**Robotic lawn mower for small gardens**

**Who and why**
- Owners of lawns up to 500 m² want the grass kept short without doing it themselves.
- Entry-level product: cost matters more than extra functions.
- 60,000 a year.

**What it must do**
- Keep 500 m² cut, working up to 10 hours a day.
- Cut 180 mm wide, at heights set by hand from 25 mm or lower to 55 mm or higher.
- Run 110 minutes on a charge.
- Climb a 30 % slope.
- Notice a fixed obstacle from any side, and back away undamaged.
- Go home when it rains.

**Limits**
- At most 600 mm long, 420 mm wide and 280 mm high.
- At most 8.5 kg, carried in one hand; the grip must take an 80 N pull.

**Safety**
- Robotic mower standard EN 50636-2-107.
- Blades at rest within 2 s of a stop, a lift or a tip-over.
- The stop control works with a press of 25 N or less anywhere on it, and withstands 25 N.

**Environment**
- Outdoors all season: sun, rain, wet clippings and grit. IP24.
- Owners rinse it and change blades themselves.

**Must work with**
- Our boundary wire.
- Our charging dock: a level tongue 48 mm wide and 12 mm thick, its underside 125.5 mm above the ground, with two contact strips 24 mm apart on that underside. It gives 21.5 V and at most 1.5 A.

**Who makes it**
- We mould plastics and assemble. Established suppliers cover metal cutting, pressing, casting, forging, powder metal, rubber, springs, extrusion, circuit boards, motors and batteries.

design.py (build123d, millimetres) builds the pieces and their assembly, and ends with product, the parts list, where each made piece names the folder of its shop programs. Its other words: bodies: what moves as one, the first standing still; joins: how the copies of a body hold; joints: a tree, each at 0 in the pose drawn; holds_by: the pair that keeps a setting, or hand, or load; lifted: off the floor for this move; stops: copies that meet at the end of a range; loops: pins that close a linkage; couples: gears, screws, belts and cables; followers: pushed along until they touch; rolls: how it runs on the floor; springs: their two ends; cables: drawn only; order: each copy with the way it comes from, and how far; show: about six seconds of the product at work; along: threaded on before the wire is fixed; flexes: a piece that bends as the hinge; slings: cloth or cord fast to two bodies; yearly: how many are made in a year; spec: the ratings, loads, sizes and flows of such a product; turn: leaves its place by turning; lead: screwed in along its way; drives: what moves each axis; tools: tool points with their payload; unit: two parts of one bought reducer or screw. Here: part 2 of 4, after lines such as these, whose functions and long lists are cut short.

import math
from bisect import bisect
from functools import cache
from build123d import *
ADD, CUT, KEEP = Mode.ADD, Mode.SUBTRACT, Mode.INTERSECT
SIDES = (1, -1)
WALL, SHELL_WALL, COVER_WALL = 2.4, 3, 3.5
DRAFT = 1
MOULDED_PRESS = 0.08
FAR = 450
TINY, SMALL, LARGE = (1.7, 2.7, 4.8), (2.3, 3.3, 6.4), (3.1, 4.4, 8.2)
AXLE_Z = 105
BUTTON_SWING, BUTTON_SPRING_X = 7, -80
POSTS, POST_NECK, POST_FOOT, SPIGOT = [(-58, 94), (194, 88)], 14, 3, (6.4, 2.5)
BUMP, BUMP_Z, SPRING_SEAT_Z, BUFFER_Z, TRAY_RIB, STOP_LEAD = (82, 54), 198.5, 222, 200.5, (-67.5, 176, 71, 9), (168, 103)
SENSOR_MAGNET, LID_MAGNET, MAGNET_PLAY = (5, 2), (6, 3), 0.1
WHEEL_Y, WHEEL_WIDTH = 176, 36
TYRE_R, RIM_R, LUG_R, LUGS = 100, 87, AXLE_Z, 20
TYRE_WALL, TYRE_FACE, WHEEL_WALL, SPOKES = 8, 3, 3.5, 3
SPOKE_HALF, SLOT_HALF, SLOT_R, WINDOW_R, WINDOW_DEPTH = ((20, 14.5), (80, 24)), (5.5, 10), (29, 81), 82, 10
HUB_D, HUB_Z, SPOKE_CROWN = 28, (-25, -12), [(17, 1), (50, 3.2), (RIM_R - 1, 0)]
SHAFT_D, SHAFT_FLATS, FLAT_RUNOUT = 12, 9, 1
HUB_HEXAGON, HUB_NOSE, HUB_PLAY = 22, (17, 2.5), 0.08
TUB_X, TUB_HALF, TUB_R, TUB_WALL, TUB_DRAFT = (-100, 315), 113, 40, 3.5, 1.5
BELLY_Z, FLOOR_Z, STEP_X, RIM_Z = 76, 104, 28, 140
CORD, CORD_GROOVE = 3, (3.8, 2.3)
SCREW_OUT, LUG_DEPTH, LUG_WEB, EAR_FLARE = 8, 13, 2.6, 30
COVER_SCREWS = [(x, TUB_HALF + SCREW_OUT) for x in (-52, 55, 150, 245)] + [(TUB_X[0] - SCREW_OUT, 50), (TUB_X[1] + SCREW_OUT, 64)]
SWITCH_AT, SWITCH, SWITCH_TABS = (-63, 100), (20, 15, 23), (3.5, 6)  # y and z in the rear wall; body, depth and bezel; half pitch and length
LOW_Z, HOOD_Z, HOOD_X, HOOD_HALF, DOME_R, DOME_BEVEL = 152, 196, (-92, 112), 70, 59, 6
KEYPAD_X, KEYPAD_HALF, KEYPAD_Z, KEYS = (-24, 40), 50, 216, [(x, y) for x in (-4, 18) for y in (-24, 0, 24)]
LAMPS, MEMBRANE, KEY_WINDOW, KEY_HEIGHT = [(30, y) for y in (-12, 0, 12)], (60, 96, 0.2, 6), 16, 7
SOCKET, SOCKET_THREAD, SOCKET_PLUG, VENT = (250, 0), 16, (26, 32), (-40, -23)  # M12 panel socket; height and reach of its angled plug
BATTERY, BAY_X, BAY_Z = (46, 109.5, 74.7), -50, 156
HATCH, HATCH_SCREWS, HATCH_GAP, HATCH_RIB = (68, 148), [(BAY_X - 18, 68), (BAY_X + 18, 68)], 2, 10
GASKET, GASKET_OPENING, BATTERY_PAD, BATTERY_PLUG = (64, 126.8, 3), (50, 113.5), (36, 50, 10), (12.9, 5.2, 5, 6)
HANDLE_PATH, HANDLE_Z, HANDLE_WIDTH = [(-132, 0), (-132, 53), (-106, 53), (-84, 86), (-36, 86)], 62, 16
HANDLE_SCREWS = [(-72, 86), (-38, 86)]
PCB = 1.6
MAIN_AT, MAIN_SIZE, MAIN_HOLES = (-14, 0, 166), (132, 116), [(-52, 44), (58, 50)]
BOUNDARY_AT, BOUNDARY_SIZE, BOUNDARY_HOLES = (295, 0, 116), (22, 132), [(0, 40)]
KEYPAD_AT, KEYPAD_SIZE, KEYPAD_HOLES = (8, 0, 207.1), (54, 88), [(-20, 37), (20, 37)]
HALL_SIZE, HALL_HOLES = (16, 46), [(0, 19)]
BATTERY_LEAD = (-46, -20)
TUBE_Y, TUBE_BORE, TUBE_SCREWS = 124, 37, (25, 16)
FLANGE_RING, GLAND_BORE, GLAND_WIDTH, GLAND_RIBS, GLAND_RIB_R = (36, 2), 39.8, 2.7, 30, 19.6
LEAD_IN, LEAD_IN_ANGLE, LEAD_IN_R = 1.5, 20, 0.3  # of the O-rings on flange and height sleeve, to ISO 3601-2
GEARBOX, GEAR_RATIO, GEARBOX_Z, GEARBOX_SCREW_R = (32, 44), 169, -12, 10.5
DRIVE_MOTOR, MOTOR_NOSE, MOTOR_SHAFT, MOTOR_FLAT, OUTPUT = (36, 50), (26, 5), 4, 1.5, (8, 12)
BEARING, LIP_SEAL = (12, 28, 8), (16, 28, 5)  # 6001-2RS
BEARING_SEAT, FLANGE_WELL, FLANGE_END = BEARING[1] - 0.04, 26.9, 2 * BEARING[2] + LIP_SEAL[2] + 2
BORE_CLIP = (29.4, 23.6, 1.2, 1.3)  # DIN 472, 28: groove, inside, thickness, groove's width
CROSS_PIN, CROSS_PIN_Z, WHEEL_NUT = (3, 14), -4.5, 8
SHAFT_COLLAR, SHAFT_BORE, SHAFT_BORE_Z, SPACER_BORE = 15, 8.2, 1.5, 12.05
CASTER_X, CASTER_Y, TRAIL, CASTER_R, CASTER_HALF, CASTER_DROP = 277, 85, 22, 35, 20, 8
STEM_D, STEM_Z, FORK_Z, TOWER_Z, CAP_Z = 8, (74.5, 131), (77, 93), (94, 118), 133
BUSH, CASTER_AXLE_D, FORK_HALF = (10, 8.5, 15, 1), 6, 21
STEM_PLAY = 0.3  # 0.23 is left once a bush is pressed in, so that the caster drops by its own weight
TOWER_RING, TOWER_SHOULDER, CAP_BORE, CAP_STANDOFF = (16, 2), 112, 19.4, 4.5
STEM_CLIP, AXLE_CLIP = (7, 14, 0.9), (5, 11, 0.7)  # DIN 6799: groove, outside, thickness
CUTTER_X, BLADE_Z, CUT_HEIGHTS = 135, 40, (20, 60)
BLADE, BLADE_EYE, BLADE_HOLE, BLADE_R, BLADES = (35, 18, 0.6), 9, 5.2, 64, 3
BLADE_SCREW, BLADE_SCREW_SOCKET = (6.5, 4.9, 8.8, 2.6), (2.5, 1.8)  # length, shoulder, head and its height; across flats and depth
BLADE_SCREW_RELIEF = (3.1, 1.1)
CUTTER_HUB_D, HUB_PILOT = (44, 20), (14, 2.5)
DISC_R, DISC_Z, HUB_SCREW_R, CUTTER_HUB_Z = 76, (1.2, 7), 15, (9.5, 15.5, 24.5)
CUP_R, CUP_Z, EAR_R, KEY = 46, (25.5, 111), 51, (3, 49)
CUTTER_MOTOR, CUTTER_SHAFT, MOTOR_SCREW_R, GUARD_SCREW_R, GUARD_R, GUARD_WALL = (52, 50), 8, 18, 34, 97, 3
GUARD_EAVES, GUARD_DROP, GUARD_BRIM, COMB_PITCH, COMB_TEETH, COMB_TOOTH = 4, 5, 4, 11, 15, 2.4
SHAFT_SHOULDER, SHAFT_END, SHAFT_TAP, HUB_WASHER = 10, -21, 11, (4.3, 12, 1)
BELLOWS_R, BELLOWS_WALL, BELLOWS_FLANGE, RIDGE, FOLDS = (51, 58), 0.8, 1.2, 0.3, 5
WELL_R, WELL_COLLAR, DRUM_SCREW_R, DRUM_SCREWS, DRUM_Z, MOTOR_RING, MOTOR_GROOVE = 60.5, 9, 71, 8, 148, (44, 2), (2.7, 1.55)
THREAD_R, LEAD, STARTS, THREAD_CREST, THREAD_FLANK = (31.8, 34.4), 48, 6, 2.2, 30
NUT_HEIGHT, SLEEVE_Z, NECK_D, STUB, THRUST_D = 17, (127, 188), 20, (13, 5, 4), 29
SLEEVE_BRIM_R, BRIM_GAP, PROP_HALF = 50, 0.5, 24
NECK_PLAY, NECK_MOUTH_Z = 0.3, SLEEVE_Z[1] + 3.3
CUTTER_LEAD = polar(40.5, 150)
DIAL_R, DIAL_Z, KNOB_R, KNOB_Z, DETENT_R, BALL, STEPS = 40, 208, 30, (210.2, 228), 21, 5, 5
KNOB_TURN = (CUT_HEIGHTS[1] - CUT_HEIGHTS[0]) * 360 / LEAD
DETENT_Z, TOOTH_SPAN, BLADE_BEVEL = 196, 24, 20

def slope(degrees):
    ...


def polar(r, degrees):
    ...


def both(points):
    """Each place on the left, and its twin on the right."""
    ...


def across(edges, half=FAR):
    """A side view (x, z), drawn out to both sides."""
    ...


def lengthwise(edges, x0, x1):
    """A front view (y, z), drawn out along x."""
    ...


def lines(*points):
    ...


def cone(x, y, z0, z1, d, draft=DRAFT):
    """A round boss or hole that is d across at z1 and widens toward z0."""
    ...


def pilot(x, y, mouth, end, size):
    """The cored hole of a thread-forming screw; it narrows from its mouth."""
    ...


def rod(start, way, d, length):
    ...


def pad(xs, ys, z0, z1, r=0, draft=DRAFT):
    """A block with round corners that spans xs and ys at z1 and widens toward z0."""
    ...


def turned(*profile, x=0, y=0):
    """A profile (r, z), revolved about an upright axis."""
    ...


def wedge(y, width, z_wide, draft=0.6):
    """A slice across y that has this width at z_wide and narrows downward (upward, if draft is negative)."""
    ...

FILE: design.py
# ---------------------------------------------------------------- drive wheels; z is the axle, z = 0 the outer face
def wheel_window(z, r, inward, tip):
    """The outline of a window between two spokes, about +x."""
    (r0, h0), (r1, h1) = SPOKE_HALF
    spoke = Rot(0, 0, 180 / SPOKES)
    a, b = [(spoke * Pos(along_spoke, -half - inward)).position for along_spoke, half in ((r0, h0), (r1, h1))]
    way = (b - a).normalized()
    apex, reach = a - way * (a.Y / way.Y), -a.dot(way) + math.sqrt(a.dot(way) ** 2 - a.dot(a) + r * r)
    touch, corner = apex + way * (tip * way.X / way.Y), a + way * reach
    nose = apex.X + tip / way.Y - tip
    flip = lambda p: Vector(p.X, -p.Y)
    return Pos(0, 0, z) * Wire([Edge.make_three_point_arc(flip(touch), (nose, 0), touch), *lines(touch, corner),
                                Edge.make_three_point_arc(corner, (r, 0), flip(corner)), *lines(flip(corner), flip(touch))])


def wheel_pockets(grow):
    """Three stepped windows and the three slots that split the spokes."""
    (h0, h1), (r0, r1) = SLOT_HALF, SLOT_R
    steps = [(5, -0.5, -0.4, 4), (1, 0, 0, 6), (-4, 1, 0.8, 22), (-4.6, 4.5, 1.2, 24), (-WINDOW_DEPTH, 6.5, 2.4, 44)]
    window = Solid.make_loft([wheel_window(z - grow, WINDOW_R - less + grow, inward - grow, tip + grow) for z, less, inward, tip in steps], ruled=True)
    slot = Solid.make_loft([Wire.make_polygon([(r0 + less - grow, side * (h0 - less / 4 + grow), z - grow) for side in SIDES]
                                              + [(r1 - outer + grow, -side * (h1 - less / 4 + grow), z - grow) for side in SIDES])
                            for z, less, outer in ((5, -1, -0.8), (-4, 2.2, 1), (-4.6, 2.5, 4.5), (-8, 4, 6))], ruled=True)
    return [Rot(0, 0, 90 + (k + half) * 360 / SPOKES) * pocket for k in range(SPOKES) for pocket, half in ((slot, 0), (window, 0.5))]


def rim_profile():
    """Where the tyre is moulded onto the wheel, from the outer face inward."""
    seat = TYRE_R - TYRE_WALL
    return [(RIM_R - 0.3, -0.7), (RIM_R - 0.2, -TYRE_FACE), (seat - 0.6, -TYRE_FACE), (seat, -TYRE_FACE - 0.8), (seat + 0.4, -WHEEL_WIDTH)]


def crowned(depth, *rest):
    """The wheel's outer face with its bowed spokes, this much further in, and the rest of a profile, revolved."""
    hub, crown, rim = [(r - depth * (k == 2), z - depth) for k, (r, z) in enumerate(SPOKE_CROWN)]
    middle = (0, hub[1])
    return Solid.revolve(Plane.XZ * Face(Wire([*lines(middle, hub), Edge.make_three_point_arc(hub, crown, rim), *lines(rim, *rest, middle)])), 360, Axis.Z)


def wheel_hub_body(beyond=0):
    """A hexagon with a round nose at each end."""
    (z0, z1), (d, length) = HUB_Z, HUB_NOSE
    with BuildPart() as body:
        add([hexagon(HUB_HEXAGON, z0 + length, z1 - length), cone(0, 0, z0 - beyond, z1 + beyond, d, 0)])
        fillet(body.edges().filter_by(GeomType.CIRCLE).sort_by(Axis.Z)[1:3], 0.5)
    return body.part


def keyed_bore(z0, z1):
    """For the wheel shaft's two flats."""
    with BuildPart() as bore:
        with BuildSketch(Plane.XY.offset(z0)):
            Circle((SHAFT_D + HUB_PLAY) / 2)
            Rectangle(SHAFT_FLATS + HUB_PLAY, 2 * SHAFT_D, mode=KEEP)
        extrude(amount=z1 - z0)
    return bore.part


def make_wheel_hub():
    """Sintered, and moulded into the wheel: the nut clamps it, and its hexagon spreads the torque."""
    with BuildPart() as hub:
        add(wheel_hub_body())
        add(keyed_bore(*HUB_Z), mode=CUT)
    return hub.part


def make_wheel():
    seat, w = TYRE_R - TYRE_WALL + 0.2, WHEEL_WALL
    z0, z1 = HUB_Z
    with BuildPart() as wheel:
        add(crowned(0, *rim_profile(), (0, -WHEEL_WIDTH)))
        add([*wheel_pockets(0), cone(0, 0, 2, z1, HUB_D - 1.5, 3)], mode=CUT)
        room = crowned(w, (RIM_R - w - 0.9, -TYRE_FACE - w), (seat - w - 0.3, -TYRE_FACE - w), (seat - w + 0.3, -WHEEL_WIDTH - 1), (0, -WHEEL_WIDTH - 1))
        add(room - wheel_pockets(w) - cone(0, 0, 2, z1 - w, HUB_D + 2 * w - 1.5, 3), mode=CUT)
        with BuildSketch(Plane.XY.offset(z1 - 1)):
            RegularPolygon(HUB_HEXAGON / 2 + 3, 6, major_radius=False)
        extrude(amount=z0 - z1 + 1, taper=DRAFT)
        # Ribs from hub to rim, on the inner side
        add([Rot(0, 0, 90 + 60 * k) * pad((12, seat - 2), (-0.9, 0.9), 1, z0 + 3, draft=0.6) & room - wheel_pockets(w - 1) - cone(0, 0, 2, z1 - 1, HUB_D, 3) for k in range(6)])
        add(wheel_hub_body(), mode=CUT)
    return wheel.part


def make_tyre():
    middle = -WHEEL_WIDTH / 2
    with BuildPart() as tyre:
        add(turned((RIM_R + 0.4, 0), (TYRE_R - 2.5, -0.4), (TYRE_R - 0.8, -1.2), (TYRE_R - 0.2, -3), (TYRE_R + 0.1, middle), (TYRE_R - 0.2, -WHEEL_WIDTH), *rim_profile()[::-1]))
        for row, end in ((0.5, -3), (0, 3 - WHEEL_WIDTH)):
            lug = Solid.make_loft([Wire.make_polygon([(TYRE_R - 1, -3 + less, z), (LUG_R - 0.03 - less, -2 + less, z), (LUG_R - 0.03 - less, 2 - less, z), (TYRE_R - 1, 3 - less, z)])
                                   for z, less in ((middle, 0), (end, 0.25))], ruled=True)
            add([Rot(0, 0, (k + row) * 360 / LUGS) * lug for k in range(LUGS)])
    return tyre.part


def make_hub_cap():
    """Soft; its socket is 3 % under the nut's size."""
    z = HUB_Z[1] + 1.8
    with BuildPart() as cap:
        add(cone(0, 0, z, z + 1.6, 23))
        with BuildSketch(Plane.XY.offset(z + 1)):
            RegularPolygon(8, 6, major_radius=False)
        extrude(amount=3.8 - z, taper=1)
        chamfer(cap.faces().sort_by(Axis.Z)[-1].edges(), 0.7)
        with BuildSketch(Plane.XY.offset(z)):
            RegularPolygon(6.33, 6, major_radius=False)
        extrude(amount=3.2 - z, taper=0.6, mode=CUT)
    return cap.part


# ---------------------------------------------------------------- chassis
def tub_plan(grow, z0, z1, draft=TUB_DRAFT):
    """The tub's outline at the rim, grown; it spans z0 to z1 and narrows toward z1."""
    grow -= abs(z1 - z0) * slope(draft)
    return pad((TUB_X[0] - grow, TUB_X[1] + grow), (-TUB_HALF - grow, TUB_HALF + grow), z0, z1, TUB_R + grow, draft)


def tub_body(wall):
    step = across(lines((STEP_X - wall, BELLY_Z - 1), (STEP_X + 6 - wall, FLOOR_Z + wall), (FAR, FLOOR_Z + wall), (FAR, BELLY_Z - 1), (STEP_X - wall, BELLY_Z - 1)))
    return tub_plan(-wall, RIM_Z + (wall > 0), BELLY_Z + wall) - step


def board_holes(at, holes):
    return [(at[0] + x, at[1] + y) for x, y in both(holes)]


def bay(grow, z0):
    return pad((BAY_X - BATTERY[0] / 2 - 0.6 - grow, BAY_X + BATTERY[0] / 2 + 0.6 + grow), (-BATTERY[1] / 2 - 0.6 - grow, BATTERY[1] / 2 + 0.6 + grow), z0, BAY_Z + grow, 2 + grow, 0.6)


def tube_screws():
    return [(a * TUBE_SCREWS[0], b * TUBE_SCREWS[1]) for a in SIDES for b in SIDES]


def cartridge_place(side):
    return Pos(0, side * TUBE_Y, AXLE_Z) * Rot(0, 0, 90 + 90 * side) * Rot(90, 0, 0)


def gland(bore, depth, draft=0):
    """The bore that an O-ring seals in, behind a lead-in with rounded edges; with draft, it widens again from there."""
    r, floor = bore / 2, -LEAD_IN - depth
    lip, end = r + LEAD_IN * slope(LEAD_IN_ANGLE), r + depth * slope(draft)
    rim = lip + 2 * LEAD_IN_R
    with BuildPart(mode=Mode.PRIVATE) as room:
        with BuildSketch(Plane.XZ):
            with BuildLine():
                FilletPolyline((end, floor), (r, -LEAD_IN), (lip, 0), (rim, 0), radius=LEAD_IN_R)
                Polyline((rim, 0), (rim, 1), (0, 1), (0, floor), (end, floor))
            make_face()
        revolve(axis=Axis.Z)
    return room.part


def drum_turns():
    return [(k + 0.5) * 360 / DRUM_SCREWS for k in range(DRUM_SCREWS)]


def drum_screws():
    return [polar(DRUM_SCREW_R, turn) for turn in drum_turns()]


def cap_screws():
    return [(CASTER_X + way * HALL_HOLES[0][1], side * CASTER_Y) for side in SIDES for way in SIDES]


def ridge(r, z):
    """A bead that presses into a flange of the bellows."""
    return turned((r - 1.2, z - 0.5), (r - 1.2, z), (r - 0.7, z + RIDGE), (r + 0.7, z + RIDGE), (r + 1.2, z), (r + 1.2, z - 0.5))


def lug_places():
    """At each cover screw, with x pointing away from the wall."""
    return [Pos(x, y) * Rot(0, 0, math.copysign(90, y) if abs(y) > TUB_HALF else 180 * (x < 0)) for x, y in both(COVER_SCREWS)]


def ear(r, z0, z1):
    """A tab round a cover screw that flares into the wall; it narrows toward z1."""
    wires = []
    for z, tip in ((z0, r + abs(z1 - z0) * slope(DRAFT)), (z1, r)):
        x, y = polar(tip, 90 - EAR_FLARE)
        root, half = -SCREW_OUT - 1, y + (x + SCREW_OUT + 1) * slope(EAR_FLARE)
        wires.append(Pos(0, 0, z) * Wire([Edge.make_three_point_arc((x, -y), (tip, 0), (x, y)), *lines((x, y), (root, half), (root, -half), (x, -y))]))
    return Solid.make_loft(wires, ruled=True)


def switch_place():
    """On the rear wall, which leans; z points out."""
    y, z = SWITCH_AT
    return Pos(TUB_X[0] + (RIM_Z - z) * slope(TUB_DRAFT), y, z) * Rot(0, -90 - TUB_DRAFT, 0)


def make_chassis_tub():
    w, floor, (groove, depth) = TUB_WALL, FLOOR_Z + TUB_WALL, CORD_GROOVE
    root = TUB_HALF - 2 - TUBE_Y
    with BuildPart() as tub:
        add([tub_body(0), tub_plan(groove + 2, RIM_Z, RIM_Z - depth - w)])
        # Each cover screw's boss hangs in an ear of the rim, and a web runs from it down the wall
        foot, wall = RIM_Z - LUG_DEPTH, -SCREW_OUT - 2
        web = across(lines((wall, RIM_Z - 1), (-2, RIM_Z - 1), (-2, foot), (-LARGE[2] / 2, foot), (wall + 1, foot - 15), (wall, foot - 15), (wall, RIM_Z - 1)), 5) & wedge(0, LUG_WEB, RIM_Z)
        lug = cone(0, 0, RIM_Z, foot, LARGE[2]) + [ear(LARGE[2] / 2 + 1.1, RIM_Z, RIM_Z - w), web]
        add([place * lug for place in lug_places()])
        # Motor tubes, with their bosses and ribs
        socket = cone(0, 0, root, 0, TUBE_BORE + 6) + [cone(x, y, root, 0, LARGE[2]) for x, y in tube_screws()]
        socket += [Rot(0, 0, math.degrees(math.atan2(y, x))) * pad((20, 27), (-0.9, 0.9), root, -1.5) for x, y in tube_screws()]
        add([cartridge_place(side) * socket for side in SIDES])
        add([tub_body(w), tub_plan(groove, RIM_Z + 1, RIM_Z - depth, 0) - tub_plan(0, RIM_Z + 2, RIM_Z - depth - 1, 0)], mode=CUT)
        bores = [cone(0, 0, 1, root - 5, TUBE_BORE - 0.1, 0.6), gland(GLAND_BORE, GLAND_WIDTH), *[pilot(x, y, 0.5, -11.5, LARGE) for x, y in tube_screws()]]
        add([cartridge_place(side) * bore for side in SIDES for bore in bores], mode=CUT)
        add([pilot(x, y, RIM_Z + 0.5, RIM_Z - 11, LARGE) for x, y in both(COVER_SCREWS)], mode=CUT)
        add(Pos(switch_place().position) * Rot(0, -90, 0) * cone(0, 0, 1, -w - 1, SWITCH[0] + 0.2), mode=CUT)
        # Battery bay, open below; blind bosses for hatch and handle
        add([bay(w - 0.3, BELLY_Z + 1), *[cone(x, y, BELLY_Z + 1, BELLY_Z + 14, LARGE[2]) for x, y in both(HATCH_SCREWS + HANDLE_SCREWS)]])
        add([bay(0, BELLY_Z - 1), cone(*BATTERY_LEAD, BAY_Z - 1, BAY_Z + 4, 14, 0), *[pilot(x, y, BELLY_Z - 0.5, BELLY_Z + 12, LARGE) for x, y in both(HATCH_SCREWS + HANDLE_SCREWS)]], mode=CUT)
        # Cutter well: a collar, tied to each boss, keeps the floor flat under the bellows' flange
        collar = FLOOR_Z - WELL_COLLAR
        add([cone(CUTTER_X, 0, FLOOR_Z + 1, collar, 2 * WELL_R + 5.4), *[Pos(CUTTER_X, 0) * Rot(0, 0, turn) * pad((WELL_R + 2, DRUM_SCREW_R - 3), (-1, 1), FLOOR_Z + 1, collar + 0.5) for turn in drum_turns()]])
        for x, y in drum_screws():
            add([cone(CUTTER_X + x, y, FLOOR_Z + 1, collar, LARGE[2]), cone(CUTTER_X + x, y, floor - 1, floor + BELLOWS_FLANGE, LARGE[2])])
            add(pilot(CUTTER_X + x, y, floor + 1.5, collar + 1.8, LARGE), mode=CUT)
        add(cone(CUTTER_X, 0, collar - 1, floor + 1, 2 * WELL_R, 1.5), mode=CUT)
        add(ridge(WELL_R + 2.5, floor).translate((CUTTER_X, 0, 0)))
        # Caster towers, with a shoulder for the O-ring under each cap
        for side in SIDES:
            add([cone(CASTER_X, side * CASTER_Y, *zs, d, 0.6) for zs, d in (((floor - 1, TOWER_Z[1]), TOWER_RING[0]), ((floor - 1, TOWER_SHOULDER), CAP_BORE - 0.5), ((FLOOR_Z + 1, TOWER_Z[0]), BUSH[0] + 7))])
            add(cone(CASTER_X, side * CASTER_Y, TOWER_Z[0] - 1, TOWER_Z[1] + 1, BUSH[0] - MOULDED_PRESS, 0), mode=CUT)
        # Bosses for the boards; the tall ones stand on hollow towers
        for places, z, d, draft in ((board_holes(MAIN_AT, MAIN_HOLES[1:]), MAIN_AT[2] - 9, 12, 2), (cap_screws(), CAP_Z - 9, 9.4, 1)):
            add([cone(x, y, floor - 1, z, d, draft) for x, y in places])
            add([cone(x, y, FLOOR_Z - 1, z - 2.5, d - 4.6, draft) for x, y in places], mode=CUT)
        bosses = [(x, y, MAIN_AT[2] - 9.2 if x > 0 else BAY_Z + 2, MAIN_AT[2]) for x, y in board_holes(MAIN_AT, MAIN_HOLES)]
        bosses += [(x, y, floor - 0.5, BOUNDARY_AT[2]) for x, y in board_holes(BOUNDARY_AT, BOUNDARY_HOLES)] + [(x, y, CAP_Z - 9.2, CAP_Z) for x, y in cap_screws()]
        add([cone(x, y, z0, z1, SMALL[2] - 0.4) for x, y, z0, z1 in bosses])
        add([pilot(x, y, z1 + 0.5, min(z0 + 0.4, z1 - 8.6), SMALL) for x, y, z0, z1 in bosses], mode=CUT)
        # Ribs stiffen the floor from both sides
        add([pad((x - 0.9, x + 0.9), (-109.5, 109.5), floor - 1, floor + 12) for x in (222, 246)] + [pad((222, 311.5), (y - 0.9, y + 0.9), floor - 1, floor + 6) for y in (-56, 0, 56)])
        add([pad((x - 0.9, x + 0.9), (-109, 109), FLOOR_Z + 1, FLOOR_Z - 9) for x in (52, 210, 234)] + [pad((210, 311), (y - 0.9, y + 0.9), FLOOR_Z + 1, FLOOR_Z - 9) for y in (-54, -18, 18, 54)])
        # Cradles under the drive motors
        add([pad((-24, 22), (y - 1, y + 1), BELLY_Z + w - 1, AXLE_Z - 9, draft=0.6) - rod((0, y - 5, AXLE_Z), (0, 1, 0), DRIVE_MOTOR[0] + 0.6, 10) for y in (-52, -32, 32, 52)])
    return tub.part


def make_cover_seal():
    """Silicone cord, butted to a ring."""
    middle = CORD_GROOVE[0] / 2
    with BuildPart() as cord:
        with BuildLine() as path:
            add(tub_plan(middle, 1, 0, 0).faces().sort_by(Axis.Z)[0].outer_wire())
        with BuildSketch(Plane((100, TUB_HALF + middle, 0), z_dir=(1, 0, 0))):
            Circle(CORD / 2)
        sweep(path=path.wire())
    return cord.part


def cover_body(wall):
    def raised(xs, half, z0, z1, r):
        return pad((xs[0] + wall, xs[1] - wall), (wall - half, half - wall), z0, z1 - wall, r - wall, TUB_DRAFT)

    # The dome's edge is bevelled, so that the height lid's arms pass over it when the shell is pushed back
    r, top, bevel = DOME_R - wall, HOOD_Z - wall, DOME_BEVEL - wall * (1 - slope(22.5))
    dome = turned((0, LOW_Z - 5), (r + (top - LOW_Z + 5) * slope(TUB_DRAFT), LOW_Z - 5), (r + bevel * slope(TUB_DRAFT), top - bevel), (r - bevel, top), (0, top), x=CUTTER_X)
    return tub_plan(-wall, RIM_Z - (wall > 0), LOW_Z - wall) + [raised(HOOD_X, HOOD_HALF, LOW_Z - 5, HOOD_Z, 14), dome,
                                                                raised(KEYPAD_X, KEYPAD_HALF, HOOD_Z - 5, KEYPAD_Z, 8), cone(CUTTER_X, 0, HOOD_Z - 5, DIAL_Z - wall, 2 * (DIAL_R - wall), TUB_DRAFT)]

def make_chassis_cover():
    w, roof = COVER_WALL, HOOD_Z - COVER_WALL
    with BuildPart() as cover:
        add([cover_body(0), tub_plan(CORD_GROOVE[0] + 2, RIM_Z, RIM_Z + TUB_WALL)])
        # Each screw's ear has a gusset on both sides of the head
        seat, root, beside = RIM_Z + TUB_WALL, -SCREW_OUT - 1.5, 5.4
        gusset = across(lines((root, seat - 1), (-1.4, seat - 1), (-1.5, seat + 1), (root + 1.2, LOW_Z - 0.5), (root, LOW_Z - 0.5), (root, seat - 1)), 9)
        lug = ear(beside, RIM_Z, seat) + [gusset & wedge(side * beside, 2, seat, -1) for side in SIDES]
        add([place * lug for place in lug_places()])
        add([cover_body(w), *[cone(x, y, RIM_Z - 1, RIM_Z + 4, LARGE[1], 0) for x, y in both(COVER_SCREWS)]], mode=CUT)
        for x, y in both(POSTS):
            add([cone(x, y, LOW_Z - 1, LOW_Z - 13, LARGE[2]), cone(x, y, LOW_Z - 1, LOW_Z + SPIGOT[1], SPIGOT[0])])
            add(pilot(x, y, LOW_Z + SPIGOT[1] + 0.5, LOW_Z - 11, LARGE), mode=CUT)
        # Two buffers take a blow on the stop button from the tray
        add([cone(BUTTON_SPRING_X, side * 14, HOOD_Z - 1, BUFFER_Z, 5) for side in SIDES])
        # Ribs stiffen the low roof
        add([pad((x - 0.9, x + 0.9), (-110.5, 110.5), LOW_Z - 1, RIM_Z + 1) for x in (214, 234)]
            + [pad((x - 0.9, x + 0.9), (side * (HOOD_HALF - 1), side * 110.5), LOW_Z - 1, RIM_Z + 1) for x in (10, 45, 110, 160) for side in SIDES])
        # Bearing of the height sleeve, whose O-ring goes in with silicone grease; seat of the detent, and the dial's five ticks
        add([cone(CUTTER_X, 0, DIAL_Z - 1, z, d) for z, d in ((NECK_MOUTH_Z, NECK_D + 5), (KNOB_Z[0], THRUST_D))])
        add([cone(CUTTER_X - DETENT_R, 0, DIAL_Z - 1, z, BALL + 4.2) for z in (DETENT_Z - 2, DIAL_Z + 1.5)])
        bearing = Pos(CUTTER_X, 0, NECK_MOUTH_Z) * Rot(180, 0, 0) * gland(NECK_D + NECK_PLAY, KNOB_Z[0] - NECK_MOUTH_Z, 0.5)
        add([bearing, cone(CUTTER_X - DETENT_R, 0, DIAL_Z + 2, DETENT_Z, BALL + 0.1, 0.5)], mode=CUT)
        add([Pos(CUTTER_X, 0) * Rot(0, 0, KNOB_TURN * (k / (STEPS - 1) - 0.5)) * pad((KNOB_R + 2, KNOB_R + 7), (-0.6, 0.6), DIAL_Z + 1, DIAL_Z - 0.5, draft=5) for k in range(STEPS)], mode=CUT)
        # Keypad: windows for keys and lamps, bosses for its board
        add([cone(x, y, KEYPAD_Z - 4, KEYPAD_Z + 1, d, 0) for places, d in ((KEYS, KEY_WINDOW), (LAMPS, 3)) for x, y in places], mode=CUT)
        for x, y in board_holes(KEYPAD_AT, KEYPAD_HOLES):
            add(cone(x, y, KEYPAD_Z - 1, KEYPAD_AT[2] + PCB, TINY[2]))
            add(cone(x, y, KEYPAD_AT[2], KEYPAD_Z - 1, TINY[0], 0), mode=CUT)
        for x, y in both([(BUMP[0] + way * HALL_HOLES[0][1], BUMP[1]) for way in SIDES]):
            add([cone(x, y, HOOD_Z - 1, BUFFER_Z, SMALL[2] - 0.4), cone(x, y, roof + 1, roof - 2, SMALL[2] - 0.4)])
            add(pilot(x, y, roof - 2.5, BUFFER_Z - 1.3, SMALL), mode=CUT)
        # Holes for the shell's socket, and for the vent through which the buzzer is heard
        add([cone(*place, z - 4, z + 1, d, 0) for place, z, d in ((SOCKET, LOW_Z, SOCKET_THREAD + 0.2), (VENT, HOOD_Z, 8))], mode=CUT)
    return cover.part


def make_keypad_membrane():
    length, width, thickness, corner = MEMBRANE
    with BuildPart() as membrane:
        with BuildSketch():
            RectangleRounded(length, width, corner)
        extrude(amount=thickness)
    return membrane.part


def make_hatch():
    """z = 0 carries battery and gasket; rim and bosses meet the tub, and so set the gasket's squeeze."""
    (x, y), holes = [v / 2 for v in HATCH], [(x - BAY_X, y) for x, y in both(HATCH_SCREWS)]
    with BuildPart() as hatch:
        with BuildSketch(Plane.XY.offset(-3)):
            RectangleRounded(*HATCH, 8)
        extrude(amount=3)
        add(pad((0.1 - x, x - 0.1), (0.1 - y, y - 0.1), -1, HATCH_GAP, 7.9) - pad((1.9 - x, x - 1.9), (1.9 - y, y - 1.9), HATCH_GAP + 1, -2, 6.1))
        add([cone(*hole, -1, HATCH_GAP, 9) for hole in holes])
        rib = lengthwise(lines((3 - y, -2), (3 - y, -4), (28 - y, -3 - HATCH_RIB), (y - 28, -3 - HATCH_RIB), (y - 3, -4), (y - 3, -2), (3 - y, -2)), -x, x)
        add([rib & pad((at - 0.9, at + 0.9), (-y, y), -1, -4 - HATCH_RIB) for at in (-27, -9, 9, 27)])
        add([cone(*hole, -4, HATCH_GAP + 1, LARGE[1], 0) for hole in holes], mode=CUT)
    return hatch.part


def make_hatch_gasket():
    with BuildPart() as gasket:
        with BuildSketch():
            RectangleRounded(*GASKET[:2], 8)
            RectangleRounded(*GASKET_OPENING, 3, mode=CUT)
        extrude(amount=GASKET[2])
    return gasket.part


def make_carry_handle():
    def bar(half, z0, z1):
        path = FilletPolyline(*[(x, -y) for x, y in HANDLE_PATH[:0:-1]], *HANDLE_PATH[1:], radius=11).wire()
        return Solid.make_loft([Pos(0, 0, z) * path.offset_2d(half - less) for z, less in ((z0, 0), (z1, 0.35))], ruled=True)

    half = HANDLE_WIDTH / 2
    outer, inner = bar(half, HANDLE_Z, BELLY_Z), bar(half - 2.8, HANDLE_Z - 1, BELLY_Z - 2.8)
    with BuildPart() as handle:
        add(outer)
        fillet(handle.faces().sort_by(Axis.Z)[-1].edges(), 1.5)
        ribs = [pad((-145, -120), (y - 0.8, y + 0.8), BELLY_Z, HANDLE_Z + 1) for y in (-30, -10, 10, 30)]
        add([inner - ribs, *[cone(x, y, BELLY_Z - 4, BELLY_Z + 1, LARGE[1], 0) for x, y in both(HANDLE_SCREWS)]], mode=CUT)
    return handle.part


# ---------------------------------------------------------------- drive cartridge; z is the axle
def gearbox_screws():
    return [polar(GEARBOX_SCREW_R, 90 + 120 * k) for k in range(3)]


def make_drive_flange():
    outer, z, end = BEARING[1], GEARBOX_Z, FLANGE_END
    with BuildPart() as flange:
        add(pad((-31, 31), (-23, 23), 0, 7, 6))
        add(pad((-28.7, 28.7), (-20.7, 20.7), 8, 3, 3.7), mode=CUT)
        add([cone(0, 0, 2, end, outer + 6), cone(0, 0, 1, z - 6, TUBE_BORE - 0.75, 0.6)])
        # Ribs round the spigot's root push the O-ring, which goes in with silicone grease, past the tube's lead-in and keep it there
        add([Rot(0, 0, k * 360 / GLAND_RIBS) * pad((GEARBOX[0] / 2, GLAND_RIB_R), (-0.9, 0.9), 1, -LEAD_IN) for k in range(GLAND_RIBS)])
        add([Rot(0, 0, 90 * k) * pad((16, 22 if k % 2 else 30), (-0.9, 0.9), 2, 6.5) for k in range(4)])
        add([cone(0, 0, end + 1, 0, BEARING_SEAT, 0), cone(0, 0, z - 7, z, GEARBOX[0] + 0.1, 0.6), cone(0, 0, z - 1, z + 4, 16, 0)], mode=CUT)
        # Three ribs between the gearbox screws are the bearing's stop
        add(cone(0, 0, 0.1, z + 3, FLANGE_WELL, 0.6) - [Rot(0, 0, 30 + 120 * k) * pad((12.2, 15), (-1.2, 1.2), z, 0) for k in range(3)], mode=CUT)
        add([cone(x, y, z - 1, z + 4, 3.2, 0) for x, y in gearbox_screws()] + [cone(x, y, -1, 4, LARGE[1], 0) for x, y in tube_screws()], mode=CUT)
        add([cone(0, 0, end + 0.1, end - 0.6, BEARING_SEAT, 40), cone(0, 0, 2 * BEARING[2], 2 * BEARING[2] + BORE_CLIP[3], BORE_CLIP[0], 0)], mode=CUT)
    return flange.part


def shaft_steps():
    """Along the wheel shaft: its inner end, where the wheel begins, where the thread begins, its tip."""
    wheel = WHEEL_Y - TUBE_Y
    return GEARBOX_Z + 1, wheel + HUB_Z[0], wheel + HUB_Z[1] - 1, wheel + 0.5


def make_wheel_shaft():
    inner, wheel, thread, tip = shaft_steps()
    r, m, collar = SHAFT_D / 2, WHEEL_NUT / 2, SHAFT_COLLAR / 2
    with BuildPart() as shaft:
        add(turned((0, inner), (collar - 0.3, inner), (collar, inner + 0.3), (collar, 0), (r, 0), (r, thread - 0.5), (r - 0.5, thread), (m, thread), (m, tip - 0.8), (m - 0.8, tip), (0, tip)))
        add(cone(0, 0, inner, SHAFT_BORE_Z, SHAFT_BORE, 0), mode=CUT)
        add([pad((side * SHAFT_FLATS / 2, side * 9), (-9, 9), wheel - FLAT_RUNOUT, thread + 1, draft=0) for side in SIDES], mode=CUT)
        add(rod((-10, 0, CROSS_PIN_Z), (1, 0, 0), CROSS_PIN[0], 20), mode=CUT)
    return shaft.part


def spacer_length():
    return shaft_steps()[1] - 2 * BEARING[2]


def make_wheel_spacer():
    """The lip seal runs on it."""
    length, r0, r1 = spacer_length(), SPACER_BORE / 2, LIP_SEAL[0] / 2
    with BuildPart() as spacer:
        add(turned((r0, 0), (r1 - 0.3, 0), (r1, 0.3), (r1, length - 0.5), (r1 - 0.5, length), (r0, length)))
    return spacer.part


def make_gearbox():
    d, length = GEARBOX
    with BuildPart() as case:
        add(turned((6, 0), (d / 2, 0), (d / 2, -length), (MOTOR_NOSE[0] / 2, -length), (MOTOR_NOSE[0] / 2, -8), (6, -8)))
        add([cone(x, y, 0, -6, 3, 0) for x, y in gearbox_screws()], mode=CUT)
    return case.part


def make_gearbox_output():
    """Planet carriers and output shaft of the bought gearbox, without their teeth."""
    (d, length), (shaft, reach) = GEARBOX, OUTPUT
    with BuildPart() as output:
        add(turned((0, reach), (shaft / 2 - 0.02, reach), (shaft / 2 - 0.02, 0.6), (5.95, 0.6), (5.95, -8.05), (d / 2 - 3.2, -8.05), (d / 2 - 3.2, 6 - length), (3.6, 6 - length), (3.6, 14 - length), (0, 14 - length)))
        add(rod((-10, 0, CROSS_PIN_Z - GEARBOX_Z), (1, 0, 0), CROSS_PIN[0] + 0.1, 20), mode=CUT)
    return output.part


def make_sun_pinion():
    """Its bore has the flat of the motor's shaft."""
    with BuildPart() as pinion:
        with BuildSketch(Plane.XY.offset(MOTOR_NOSE[1] + 1.2)):
            Circle(3.5)
            add(Circle(MOTOR_SHAFT / 2 + 0.015, mode=Mode.PRIVATE) & Pos(MOTOR_FLAT + 0.015, 0) * Rectangle(8, 8, align=(Align.MAX, Align.CENTER), mode=Mode.PRIVATE), mode=CUT)
        extrude(amount=7)
    return pinion.part


def make_drive_stator():
    (d, length), (nose, reach), bore = DRIVE_MOTOR, MOTOR_NOSE, MOTOR_SHAFT / 2 + 0.05
    with BuildPart() as stator:
        add(turned((bore, reach), (nose / 2, reach), (nose / 2, 0), (d / 2 - 1, 0), (d / 2, -1), (d / 2, 6 - length), (d / 2 - 1.5, 6 - length), (d / 2 - 1.5, -length), (0, -length), (0, 4 - length),
                   (bore, 4 - length), (bore, 9 - length), (9, 9 - length), (9, -5), (bore, -5)))
    return stator.part


def make_drive_rotor():
    length, r = DRIVE_MOTOR[1], MOTOR_SHAFT / 2
    with BuildPart() as rotor:
        add(turned((0, 13.2), (r - 0.3, 13.2), (r, 12.9), (r, -5.05), (8.6, -5.05), (8.6, 9.05 - length), (r, 9.05 - length), (r, 4.5 - length), (0, 4.5 - length)))
        add(pad((MOTOR_FLAT, 4), (-4, 4), MOTOR_NOSE[1] + 1, 14, draft=0), mode=CUT)
    return rotor.part


# ---------------------------------------------------------------- casters; the stem is the z axis
def make_caster_fork():
    z0, z1 = FORK_Z
    with BuildPart() as fork:
        with BuildSketch(Plane.XZ):
            with Locations((-TRAIL, CASTER_R)):
                Circle(7)
            Polygon((-TRAIL + 5.8, CASTER_R - 3.9), (11, z0 - 5), (11.2, z0 + 3), (-TRAIL - 8, z0 + 3), (-TRAIL - 7, CASTER_R), align=None)
        extrude(amount=FORK_HALF + 6, both=True)
        add(wedge(0, 2 * FORK_HALF + 7.4, CASTER_R, -0.6), mode=KEEP)
        add(wedge(0, 2 * FORK_HALF + 0.6, CASTER_R, -0.6) & pad((-60, 60), (-60, 60), 0, z0, draft=0), mode=CUT)
        add(cone(0, 0, z0 + 2, z1, STEM_D + 6.5))
        add([Rot(0, 0, turn) * pad((6, reach), (-1, 1), z0 + 2, z0 + 8) for turn, reach in ((90, 22), (180, 27), (270, 22))])
        add([cone(0, 0, z0 - 1, z1 + 1, STEM_D - MOULDED_PRESS, 0), rod((-TRAIL, -40, CASTER_R), (0, 1, 0), CASTER_AXLE_D + 0.1, 80)], mode=CUT)
    return fork.part


def stem_groove():
    return TOWER_Z[1] + BUSH[3] + CASTER_DROP


def clip_groove(clip, z):
    return ring(clip[0], clip[1], clip[2] + 0.05, z)


def stem_profile():
    (z0, z1), r, pocket, depth = STEM_Z, STEM_D / 2, (SENSOR_MAGNET[0] + MAGNET_PLAY) / 2, SENSOR_MAGNET[1]
    return [(0, z0), (5.7, z0), (6, z0 + 0.3), (6, FORK_Z[0]), (r, FORK_Z[0]), (r, z1 - 0.4), (r - 0.4, z1), (pocket, z1), (pocket, z1 - depth), (0, z1 - depth)]


def make_caster_stem():
    with BuildPart() as stem:
        add(turned(*stem_profile()))
        add(clip_groove(STEM_CLIP, stem_groove()), mode=CUT)
    return stem.part


def axle_groove():
    return 2 * FORK_HALF + 7.8


def axle_profile():
    r, tip = CASTER_AXLE_D / 2, axle_groove() + 3
    return [(0, -1.8), (4.7, -1.8), (5, -1.5), (5, 0), (r, 0), (r, tip - 0.5), (r - 0.5, tip), (0, tip)]


def make_caster_axle():
    with BuildPart() as axle:
        add(turned(*axle_profile()))
        add(clip_groove(AXLE_CLIP, axle_groove()), mode=CUT)
    return axle.part


def make_caster_half():
    """Two of these, welded rim to rim, make a wheel; z is the axle."""
    r, h, bore = CASTER_R, CASTER_HALF, CASTER_AXLE_D / 2 + 0.15
    with BuildPart() as half:
        with BuildSketch(Plane.XZ):
            with BuildLine():
                tread = ThreePointArc((r, 0), (r - 2.4, 11), (r - 8.5, h))
                lining = ThreePointArc((r - 2.5, 0), (r - 4.3, 9), (r - 8, 15.8))
                Polyline(tread @ 1, (r - 10.5, h), (r - 11, h - 7), (bore + 2.6, h - 7), (bore + 2.4, h + 0.8), (bore + 0.2, h + 0.8), (bore, 0), (bore + 2.4, 0), (bore + 2.6, h - 9.3),
                         (r - 8.9, h - 9.3), lining @ 1)
                Line(tread @ 0, lining @ 0)
            make_face()
        revolve(axis=Axis.Z)
        # Three split spokes, and a step inside the rim
        add([Rot(0, 0, k * 360 / SPOKES) * Pos(0, side * 2) * Rot(0, 0, side * 5) * pad((bore + 1.4, r - 10.4), (-0.9, 0.9), h - 8, h - 0.5) for k in range(SPOKES) for side in SIDES])
        add(cone(0, 0, h - 8, h - 4.5, 2 * r - 21.4) - cone(0, 0, h, h - 9, 2 * r - 25))
        # A peg and a socket locate the twin
        add([cone(20, 0, h - 9, 0, 4), cone(20, 0, 0, -3, 2.4, 0), cone(-20, 0, h - 9, 0, 5.6)])
        add(cone(-20, 0, -1, h - 9.3, 2.3, 0.6), mode=CUT)
    return half.part


def make_caster_bush():
    (outer, length, flange, t), bore = BUSH, (STEM_D + STEM_PLAY) / 2
    with BuildPart() as bush:
        add(turned((bore, t), (flange / 2, t), (flange / 2, 0), (outer / 2, 0), (outer / 2, 0.4 - length), (outer / 2 - 0.4, -length), (bore, -length)))
    return bush.part


def make_caster_cap():
    """It shuts the tower off from the chassis, and carries the lift sensor; ribs in its bore keep the O-ring down."""
    reach, foot = HALL_HOLES[0][1], TOWER_SHOULDER - 1.5 - CAP_Z
    with BuildPart() as cap:
        with BuildSketch():
            SlotCenterToCenter(2 * reach, 9)
            Circle(CAP_BORE / 2 + 2.8)
        extrude(amount=2)
        add([cone(0, 0, 1, foot, CAP_BORE + 4, 0.6), *[cone(side * reach, 0, 1, CAP_STANDOFF, 7) for side in SIDES]])
        ribs = [Rot(0, 0, 60 * k) * pad((TOWER_RING[0] / 2 + 0.6, CAP_BORE), (-0.6, 0.6), 1, foot + 4.6, draft=0.6) for k in range(6)]
        add([cone(0, 0, foot - 1, 0, CAP_BORE - 0.4, 0.6) - ribs, cone(0, 0, foot - 0.1, foot + 0.8, CAP_BORE - 0.1, 25), *[cone(side * reach, 0, -1, CAP_STANDOFF + 1, SMALL[1], 0) for side in SIDES]], mode=CUT)
    return cap.part


# ---------------------------------------------------------------- height unit and cutter; the cutter's axis is z
def drum_base():
    return FLOOR_Z + TUB_WALL + BELLOWS_FLANGE


def make_guide_drum():
    z0, top, stop = drum_base(), SLEEVE_Z[1] - BRIM_GAP, CUT_HEIGHTS[0] + CUP_Z[1] - 10
    with BuildPart() as drum:
        with BuildSketch(Plane.XY.offset(z0)):
            Circle(DRUM_SCREW_R + 6)
            with Locations(*drum_screws()):
                Circle(LARGE[1] / 2, mode=CUT)
        extrude(amount=3)
        add([cone(0, 0, z0 + 2, top, 2 * CUP_R + 5.8, 0.5), pad((-EAR_R - 6.2, EAR_R + 6.2), (-6.4, 6.4), z0 + 2, DRUM_Z, 3, 0.5)])
        # Two arcs of the wall rise to the sleeve's brim, and carry sleeve and cutter until the knob is screwed on
        add([pad((side * PROP_HALF, side * DRUM_SCREW_R), (-60, 60), top + 1, DRUM_Z) for side in SIDES], mode=CUT)
        # A gusset on both sides of each screw
        gusset = across(lines((CUP_R + 1.5, z0 + 2), (DRUM_SCREW_R + 4, z0 + 2), (DRUM_SCREW_R + 3.9, z0 + 5), (CUP_R + 1.5, z0 + 26), (CUP_R + 1.5, z0 + 2)), 3) & wedge(0, 2, z0, -0.6)
        add([Rot(0, 0, turn + side * 6) * gusset for turn in drum_turns() for side in SIDES])
        # Bore of the cup, and the ways of its ears and keys; the ears' floor is the lower stop
        add([cone(0, 0, top + 1, z0 - 1, 2 * CUP_R + 0.7, 0.5), pad((-EAR_R - 3.8, EAR_R + 3.8), (-3.8, 3.8), DRUM_Z + 1, stop, 1, 0.5),
             pad((-KEY[1] - 0.5, KEY[1] + 0.5), (-KEY[0] / 2 - 0.1, KEY[0] / 2 + 0.1), stop + 1, z0 - 1, draft=0.5)], mode=CUT)
        add([pad((side * (KEY[1] + 2.6), side * (EAR_R + 3.8)), (-3.8, 3.8), z0 - 1, stop - 2.5, 1) for side in SIDES], mode=CUT)
    return drum.part


def guard_screws():
    return [polar(GUARD_SCREW_R, 90 + 120 * k) for k in range(3)]


def motor_screws():
    return [polar(MOTOR_SCREW_R, 45 + 90 * k) for k in range(4)]


def make_motor_cup():
    z0, z1 = CUP_Z
    with BuildPart() as cup:
        add([cone(0, 0, z0, z1, 2 * CUP_R, 0), pad((-KEY[1], KEY[1]), (-KEY[0] / 2, KEY[0] / 2), z0, z1, draft=0)])
        with BuildSketch(Plane.XY.offset(z1 - 10)):
            SlotCenterToCenter(2 * EAR_R, SMALL[2])
        extrude(amount=10)
        add(cone(0, 0, z1 + 1, z0 + 3, 2 * CUP_R - 6.2, 0.5), mode=CUT)
        add([cone(x, y, z0 + 2, z0 + 13.5, LARGE[2]) for x, y in guard_screws()])
        add([pilot(x, y, z0 - 0.5, z0 + 11.5, LARGE) for x, y in guard_screws()] + [pilot(side * EAR_R, 0, z1 + 0.5, z1 - 8.4, SMALL) for side in SIDES], mode=CUT)
        add([cone(x, y, z0 - 1, z0 + 4, 4.3, 0) for x, y in motor_screws()] + [cone(0, 0, z0 - 1, z0 + 4, 22.1, 0)], mode=CUT)
        # Groove of the O-ring under the motor
        add(ring(MOTOR_RING[0], MOTOR_RING[0] + 2 * MOTOR_GROOVE[0], 2, z0 + 3 - MOTOR_GROOVE[1]), mode=CUT)
    return cup.part


def thread_widths():
    """The sleeve's thread along the axis: at its root and at its crest."""
    return THREAD_CREST + 2 * (THREAD_R[1] - THREAD_R[0]) * slope(THREAD_FLANK), THREAD_CREST


def tooth_z():
    return CUP_Z[1] + 4.4


def tooth_turns():
    """The last tooth is left out, and the sleeve's lug passes there alone: the thread enters in one way only."""
    return [k * 360 / STARTS for k in range(STARTS - 1)]


def make_nut_ring():
    z0, (root, crest), (wide, narrow) = CUP_Z[1], THREAD_R, thread_widths()
    pitch, play = LEAD / STARTS, 0.15
    section = [(root + 0.3, (pitch - wide) / 2 + 0.3 * slope(THREAD_FLANK) - play), (crest + 0.7, (pitch - narrow) / 2 + 0.7 * slope(THREAD_FLANK) - play)]
    with BuildPart() as nut:
        with BuildSketch(Plane.XY.offset(z0)):
            Circle(CUP_R - 0.3)
            SlotCenterToCenter(2 * EAR_R, SMALL[2])
            with Locations((EAR_R, 0), (-EAR_R, 0)):
                Circle(SMALL[1] / 2, mode=CUT)
            # The motor's lead is laid in from the rim
            SlotCenterPoint([1.2 * v for v in CUTTER_LEAD], CUTTER_LEAD, 5.6, mode=CUT)
        extrude(amount=WALL)
        add(cone(0, 0, z0 + 1, z0 + NUT_HEIGHT, 2 * crest + 4.4, 0.6))
        add(cone(0, 0, z0 + NUT_HEIGHT + 1, z0 - 1, 2 * crest + 0.5, 0.6), mode=CUT)
        tooth = Solid.make_loft([Wire.make_polygon([(*polar(r, turn), tooth_z() + turn * LEAD / 360 + way * half) for way, order in ((1, section), (-1, section[::-1])) for r, half in order])
                                 for turn in range(-TOOTH_SPAN // 2, TOOTH_SPAN // 2 + 1, TOOTH_SPAN // 4)])
        add([Rot(0, 0, turn) * tooth for turn in tooth_turns()])
    return nut.part


def stub(z0, z1, grow, draft):
    """The outline of the sleeve's end with two unequal flats, by which the knob turns it, and fits in one way only."""
    d, rear, front = STUB
    return cone(0, 0, z0, z1, d + grow, draft) & pad((-rear - grow / 2, front + grow / 2), (-9, 9), z0, z1, draft=draft)


def make_height_sleeve():
    (z0, z1), (root, crest), (wide, narrow) = SLEEVE_Z, THREAD_R, thread_widths()
    step, a, b = 360 / STARTS, narrow * 180 / LEAD, wide * 180 / LEAD
    phase = step / 2 + (z0 - BLADE_Z - tooth_z()) * 360 / LEAD
    turns = [(root, -b), ((root + crest) / 2, -(a + b) / 2), (crest, -a), (crest, 0), (crest, a), ((root + crest) / 2, (a + b) / 2), (root, b), (root, step / 2)]
    points = [polar(r, phase + k * step + turn) for k in range(STARTS) for r, turn in turns]
    neck, seal = NECK_D / 2, DIAL_Z - 12
    with BuildPart() as sleeve:
        with BuildSketch(Plane.XY.offset(z0)) as section:
            with BuildLine():
                for k in range(0, len(points), 2):
                    ThreePointArc(points[k], points[k + 1], points[(k + 2) % len(points)])
            make_face()
        add(Solid.extrude_linear_with_rotation(section.sketch.face(), (0, 0, z0), (0, 0, z1 - z0), (z1 - z0) * 360 / LEAD))
        # The lug that shuts one groove's mouth
        add(Rot(-90, 0, 0) * pad((-3, 3), (-z0 - 3.4, -z0 - 0.1), root - 1, crest - 0.2))
        add(turned((0, z1), (SLEEVE_BRIM_R, z1), (SLEEVE_BRIM_R, z1 + 3), (neck, z1 + 3), (neck, seal), (neck - 1.45, seal), (neck - 1.45, seal + 2.7), (neck, seal + 2.7),
                   (neck, KNOB_Z[0] - 0.3), (neck - 0.5, KNOB_Z[0] + 0.2), (0, KNOB_Z[0] + 0.2)))
        add(stub(KNOB_Z[0], KNOB_Z[0] + 9.5, 0, 0.5))
        add([cone(0, 0, z0 - 1, z1 + 0.3, 2 * root - 4.2, 0.5), cone(0, 0, z1, KNOB_Z[0] - 3, NECK_D - 7, 0.5), pilot(0, 0, KNOB_Z[0] + 10, KNOB_Z[0] - 1.8, LARGE)], mode=CUT)
        add([pad((-1.2, 1.2), (side * 4.4, side * 8), KNOB_Z[0] + 10, KNOB_Z[0] + 0.2, draft=0.6) for side in SIDES], mode=CUT)
    return sleeve.part


def ball_z():
    return KNOB_Z[0] - 1


def make_height_knob():
    z0, z1 = KNOB_Z
    seat, rim, apex = z0 + 9.7, z0 + 0.3, ball_z() + BALL / math.sqrt(2)
    with BuildPart() as knob:
        add(cone(0, 0, rim, z1, 2 * KNOB_R - 1, 1.5))
        fillet(knob.edges().sort_by(Axis.Z)[-1], 1.5)
        add([Rot(0, 0, 20 * k) * pad((KNOB_R - 2, KNOB_R + 0.5), (-1, 1), rim, z1 - 2.5, 0.8, 1.5) for k in range(18)])
        add(pad((10, KNOB_R - 4), (-0.8, 0.8), z1 - 1, z1 + 0.8, 0.7, 5))
        add(cone(0, 0, z0 - 1, z1 - WALL, 2 * KNOB_R - 5.6, 1.5), mode=CUT)
        # Hub; thrust ring, by which the cutter hangs on the cover; detent ring
        add([cone(0, 0, z1 - 1, z0 + 0.4, STUB[0] + 4.8, 0.6), *[cone(0, 0, z1 - 1, z, d, 0.6) - cone(0, 0, z0 - 1, z1, d - less, 0.6) for z, d, less in ((z0, THRUST_D - 0.4, 4), (rim, 2 * DETENT_R + 2, 4.6))]])
        add([Rot(0, 0, 60 * k) * pad((STUB[0] / 2 + 1.5, THRUST_D / 2 - 1), (-0.7, 0.7), z1 - 1, z0 + 1.5, draft=0.6) for k in range(6)])
        add([stub(z0 - 1, seat - 0.2, 0.1, 0.5), cone(0, 0, z1 + 1, seat + 2.2, STUB[0] - 1), cone(0, 0, z0, z1, LARGE[1], 0)], mode=CUT)
        notch = lengthwise(lines((0, apex), (3, apex - 3), (-3, apex - 3), (0, apex)), -DETENT_R - 3, 3 - DETENT_R)
        add([Rot(0, 0, KNOB_TURN * (k / (STEPS - 1) - 0.5)) * notch for k in range(STEPS)], mode=CUT)
    return knob.part


def make_bellows():
    """Drawn at the middle height; z is that of the mower."""
    (r0, r1), t = BELLOWS_R, BELLOWS_FLANGE
    low, high = BLADE_Z + CUP_Z[0] - t, drum_base()
    pitch = (high - low - 4 * t) / FOLDS / 2
    zigzag = [((r0, r1)[k % 2], low + 2 * t + k * pitch) for k in range(2 * FOLDS + 1)]
    out = BELLOWS_WALL * math.hypot(r1 - r0, pitch) / pitch
    with BuildPart() as bellows:
        add(turned((CUP_R - 6, low), (r0 + out, low), *[(r + out, z) for r, z in zigzag], (r0 + out, high - t), (WELL_R + 5, high - t), (WELL_R + 5, high), (r0, high), *zigzag[::-1],
                   (r0, low + t), (CUP_R - 6, low + t)))
    return bellows.part


def make_blade_guard():
    top, w, seat, eaves = CUP_Z[0], GUARD_WALL, BELLOWS_FLANGE, GUARD_EAVES
    inner, brim, half = GUARD_R - 2.6, GUARD_R + GUARD_BRIM, (COMB_TEETH - 1) * COMB_PITCH / 2
    with BuildPart() as guard:
        add(turned((23.6, top), (CUP_R - 7, top), (CUP_R - 6.8, top - seat), (CUP_R + 2, top - seat), (CUP_R + 12, top - 10), (GUARD_R - 15, top - 10), (GUARD_R - 2, eaves + 2.5), (brim - 0.05, eaves + 2.5),
                   (brim, eaves), (GUARD_R - 4, eaves), (GUARD_R - 16.2, top - 10 - w), (CUP_R + 11, top - 10 - w), (CUP_R + 1, top - seat - w), (CUP_R - 7.5, top - seat - w), (CUP_R - 7.7, top - w),
                   (25.6, top - w), (25.3, 12), (23.9, 12)))
        # A wall reaches below the blades at both sides and behind; ahead, a comb lets the grass in and keeps a finger out
        ahead = pad((0, 2 * brim), (-half, half), -GUARD_DROP - 1, eaves + 1)
        add(turned((inner, eaves + 0.5), (GUARD_R, eaves + 0.5), (GUARD_R - 0.2, -GUARD_DROP), (inner + 0.2, -GUARD_DROP)) - ahead)
        comb = turned((inner - 0.2, eaves + 0.5), (brim - 0.3, eaves + 0.5), (GUARD_R + 1, 0.2 - GUARD_DROP), (inner + 0.1, 0.2 - GUARD_DROP)) & pad((0, 2 * brim), (-brim, brim), -20, 20, draft=0)
        add([comb & wedge(k * COMB_PITCH - half, COMB_TOOTH, eaves, DRAFT) for k in range(COMB_TEETH)])
        add(ridge(CUP_R - 3, top - seat))
        add([cone(x, y, top - 4, top + 1, LARGE[1], 0) for x, y in guard_screws()], mode=CUT)
    return guard.part


def hub_screws():
    return [polar(HUB_SCREW_R, 60 + 120 * k) for k in range(3)]


def make_cutter_hub():
    (z0, z1, z2), edge = CUTTER_HUB_Z, 0.4
    bore, spigot, flange, boss, end = CUTTER_SHAFT / 2, HUB_PILOT[0] / 2, CUTTER_HUB_D[0] / 2, CUTTER_HUB_D[1] / 2, z0 - HUB_PILOT[1]
    with BuildPart() as hub:
        add(turned((bore, end), (spigot - edge, end), (spigot, end + edge), (spigot, z0), (flange - edge, z0), (flange, z0 + edge), (flange, z1 - edge), (flange - edge, z1),
                   (boss, z1), (boss, z2 - edge), (boss - edge, z2), (bore, z2)))
        add([cone(x, y, z0, z1, 4, 0) for x, y in hub_screws()] + [rod((0, 0, (z1 + z2) / 2), (1, 0, 0), 4, 12)], mode=CUT)
    return hub.part


def blade_pivots():
    return [polar(BLADE_R, k * 360 / BLADES) for k in range(BLADES)]


def make_blade_disc():
    (z0, z1), w = DISC_Z, CUTTER_HUB_Z[0] - DISC_Z[1]
    with BuildPart() as disc:
        add(turned((7.05, z1), (25, z1), (40, z0), (DISC_R, z0), (DISC_R - 0.1, z0 + w + 2), (DISC_R - 2, z0 + w + 2), (DISC_R - 2.1, z0 + w), (40.5, z0 + w), (25.5, z1 + w), (7.05, z1 + w)))
        add([cone(x, y, z0 + 1, z0 + 7.5, 10) for x, y in blade_pivots()])
        add([Rot(0, 0, 60 * k) * pad((31, BLADE_R - 4 if k % 2 == 0 else DISC_R - 1.5), (-0.8, 0.8), z0 + 1, z0 + w + 1.6) & turned((36, z0 + 2), (DISC_R, z0 + 1), (DISC_R, 12), (36, 12)) for k in range(6)])
        add([cone(x, y, z0 - 1, z0 + 9, 5 - MOULDED_PRESS, 0) for x, y in blade_pivots()] + [cone(x, y, z1 - 1, z1 + 4, 4.3, 0) for x, y in hub_screws()], mode=CUT)
    return disc.part


def make_blade():
    """Its pivot is the origin; both long edges are ground."""
    length, width, t = BLADE
    with BuildPart() as blade:
        with BuildSketch():
            with Locations((length / 2 - BLADE_EYE, 0)):
                RectangleRounded(length, width, 0.5)
            Circle(BLADE_HOLE / 2, mode=CUT)
        extrude(amount=t)
        run = 1 / slope(BLADE_BEVEL)
        add([lengthwise(lines((side * width / 2, 0), (side * (width / 2 - run), 1), (side * (width / 2 + 1), 1), (side * (width / 2 + 1), 0), (side * width / 2, 0)), -20, 40) for side in SIDES], mode=CUT)
    return blade.part


def make_blade_screw():
    """Shoulder screw, M4; z = 0 is the shoulder, which bears on the insert."""
    (length, shoulder, head, height), (across_flats, depth), (neck, relief), seat = BLADE_SCREW, BLADE_SCREW_SOCKET, BLADE_SCREW_RELIEF, DISC_Z[0]
    with BuildPart() as screw:
        add(turned((0, -length), (1.5, -length), (2, 0.5 - length), (2, -relief), (neck / 2, -relief), (neck / 2, 0), (shoulder / 2, 0), (shoulder / 2, seat), (head / 2, seat),
                   (head / 2, seat + height - 0.7), (head / 2 - 0.5, seat + height), (0, seat + height)))
        with BuildSketch(Plane.XY.offset(seat + height)):
            RegularPolygon(across_flats / 2, 6, major_radius=False)
        extrude(amount=-depth, mode=CUT)
    return screw.part


def make_cutter_stator():
    (d, length), bore = CUTTER_MOTOR, SHAFT_SHOULDER / 2 + 0.05
    with BuildPart() as stator:
        add(turned((bore, -2.5), (11, -2.5), (11, 0), (d / 2, 0), (d / 2, length - 2), (d / 2 - 2, length), (0, length), (0, length - 3), (bore, length - 3), (bore, length - 9), (13, length - 9), (13, 9), (bore, 9)))
        add([cone(x, y, 0, 7, 4, 0) for x, y in motor_screws()], mode=CUT)
    return stator.part


def make_cutter_rotor():
    """A screw in the shaft's end draws the hub against its shoulder; the cutter turns clockwise from above, which tightens it."""
    length, r, journal, shoulder = CUTTER_MOTOR[1], CUTTER_SHAFT / 2 - 0.01, SHAFT_SHOULDER / 2 - 0.01, CUTTER_HUB_Z[2] - CUP_Z[0] - 3
    with BuildPart() as rotor:
        add(turned((0, SHAFT_END), (r - 0.4, SHAFT_END), (r, SHAFT_END + 0.4), (r, shoulder), (journal, shoulder), (journal, 9.05), (12.6, 9.05), (12.6, length - 9.05), (journal, length - 9.05),
                   (journal, length - 3.5), (0, length - 3.5)))
        add([pad((3.5, 6), (-5, 5), SHAFT_END - 1, shoulder - 1, draft=0), cone(0, 0, SHAFT_END, SHAFT_END + SHAFT_TAP, 4, 0)], mode=CUT)
    return rotor.part


# ---------------------------------------------------------------- boards
def board(size, holes, hole=3.2):
    with BuildPart() as bare:
        with BuildSketch():
            RectangleRounded(*size, 2)
            with Locations(*both(holes)):
                Circle(hole / 2, mode=CUT)
        extrude(amount=PCB)
    return bare.part

def make_main_board():
    with BuildPart() as main:
        add(board(MAIN_SIZE, MAIN_HOLES))
        add(cone(BATTERY_LEAD[0] - MAIN_AT[0], BATTERY_LEAD[1], -1, 3, 14, 0), mode=CUT)
    return main.part


def make_boundary_board():
    return board(BOUNDARY_SIZE, BOUNDARY_HOLES)


def make_keypad_board():
    return board(KEYPAD_SIZE, KEYPAD_HOLES, TINY[1])


def make_hall_board():
    return board(HALL_SIZE, HALL_HOLES)


# ---------------------------------------------------------------- bought parts
def pan_screw(d, length, head, height, point):
    with BuildPart() as screw:
        add(turned((0, -length), (d * (0.1 if point > 1 else 0.38), -length), (d / 2, point - length), (d / 2, 0), (head / 2, 0), (head / 2, 0.55 * height), (0.32 * head, height), (0, height)))
        add([Rot(0, 0, turn) * pad((-0.17 * d, 0.17 * d), (-0.1 * d, 0.1 * d), height + 0.1, 0.4 * height, draft=0) + Rot(0, 0, turn) * pad((-0.42 * d, 0.42 * d), (-0.1 * d, 0.1 * d), height + 0.1, 0.6 * height, draft=0)
             for turn in (0, 90)], mode=CUT)
    return screw.part


def tapping_screw(d, length):
    return pan_screw(d, length, 1.9 * d, 0.83 * d, 0.8 * d)


def cap_screw(d, length, head):
    with BuildPart() as screw:
        add(turned((0, -length), (0.38 * d, -length), (d / 2, 0.12 * d - length), (d / 2, 0), (head / 2, 0), (head / 2, d), (0, d)) if head else cone(0, 0, -length, 0, d, 0))
        with BuildSketch(Plane.XY.offset(d if head else 0)):
            RegularPolygon(0.42 * d if head else d / 4, 6, major_radius=False)
        extrude(amount=-0.5 * d, mode=CUT)
    return screw.part


def ring(bore, outside, height, z=0):
    with BuildPart() as part:
        add(turned((bore / 2, z), (outside / 2, z), (outside / 2, z + height), (bore / 2, z + height)))
    return part.part


def o_ring(bore, cord):
    with BuildPart() as part:
        Torus((bore + cord) / 2, cord / 2)
    return part.part


def e_clip(groove, outside, t):
    with BuildPart() as clip:
        with BuildSketch():
            Circle(outside / 2)
            Circle(groove / 2, mode=CUT)
            Rectangle(outside, 0.85 * groove, align=(Align.MIN, Align.CENTER), mode=CUT)
        extrude(amount=t)
    return clip.part


def make_bearing_clip():
    groove, inside, t, _ = BORE_CLIP
    return ring(inside, groove - 0.04, t) - pad((0, groove), (-2.5, 2.5), -1, 2 * t, draft=0)


def make_lock_nut():
    with BuildPart() as nut:
        with BuildSketch():
            RegularPolygon(6.5, 6, major_radius=False)
        extrude(amount=6.8)
        add(cone(0, 0, 6.8, 9.2, 10.4, 20))
        add(cone(0, 0, 0, 9.2, WHEEL_NUT, 0), mode=CUT)
    return nut.part


def make_lip_seal():
    """Its rubber case is sold 0.2 over size."""
    bore, outside, width = LIP_SEAL[0] / 2, LIP_SEAL[1] / 2 + 0.1, LIP_SEAL[2]
    with BuildPart() as seal:
        add(turned((outside, 0), (outside, width), (bore + 1, width), (bore - 0.2, 1.5), (bore + 1, 0.5), (bore + 2.2, width - 1.2), (outside - 1.3, width - 1.2), (outside - 1.3, 0)))
    return seal.part
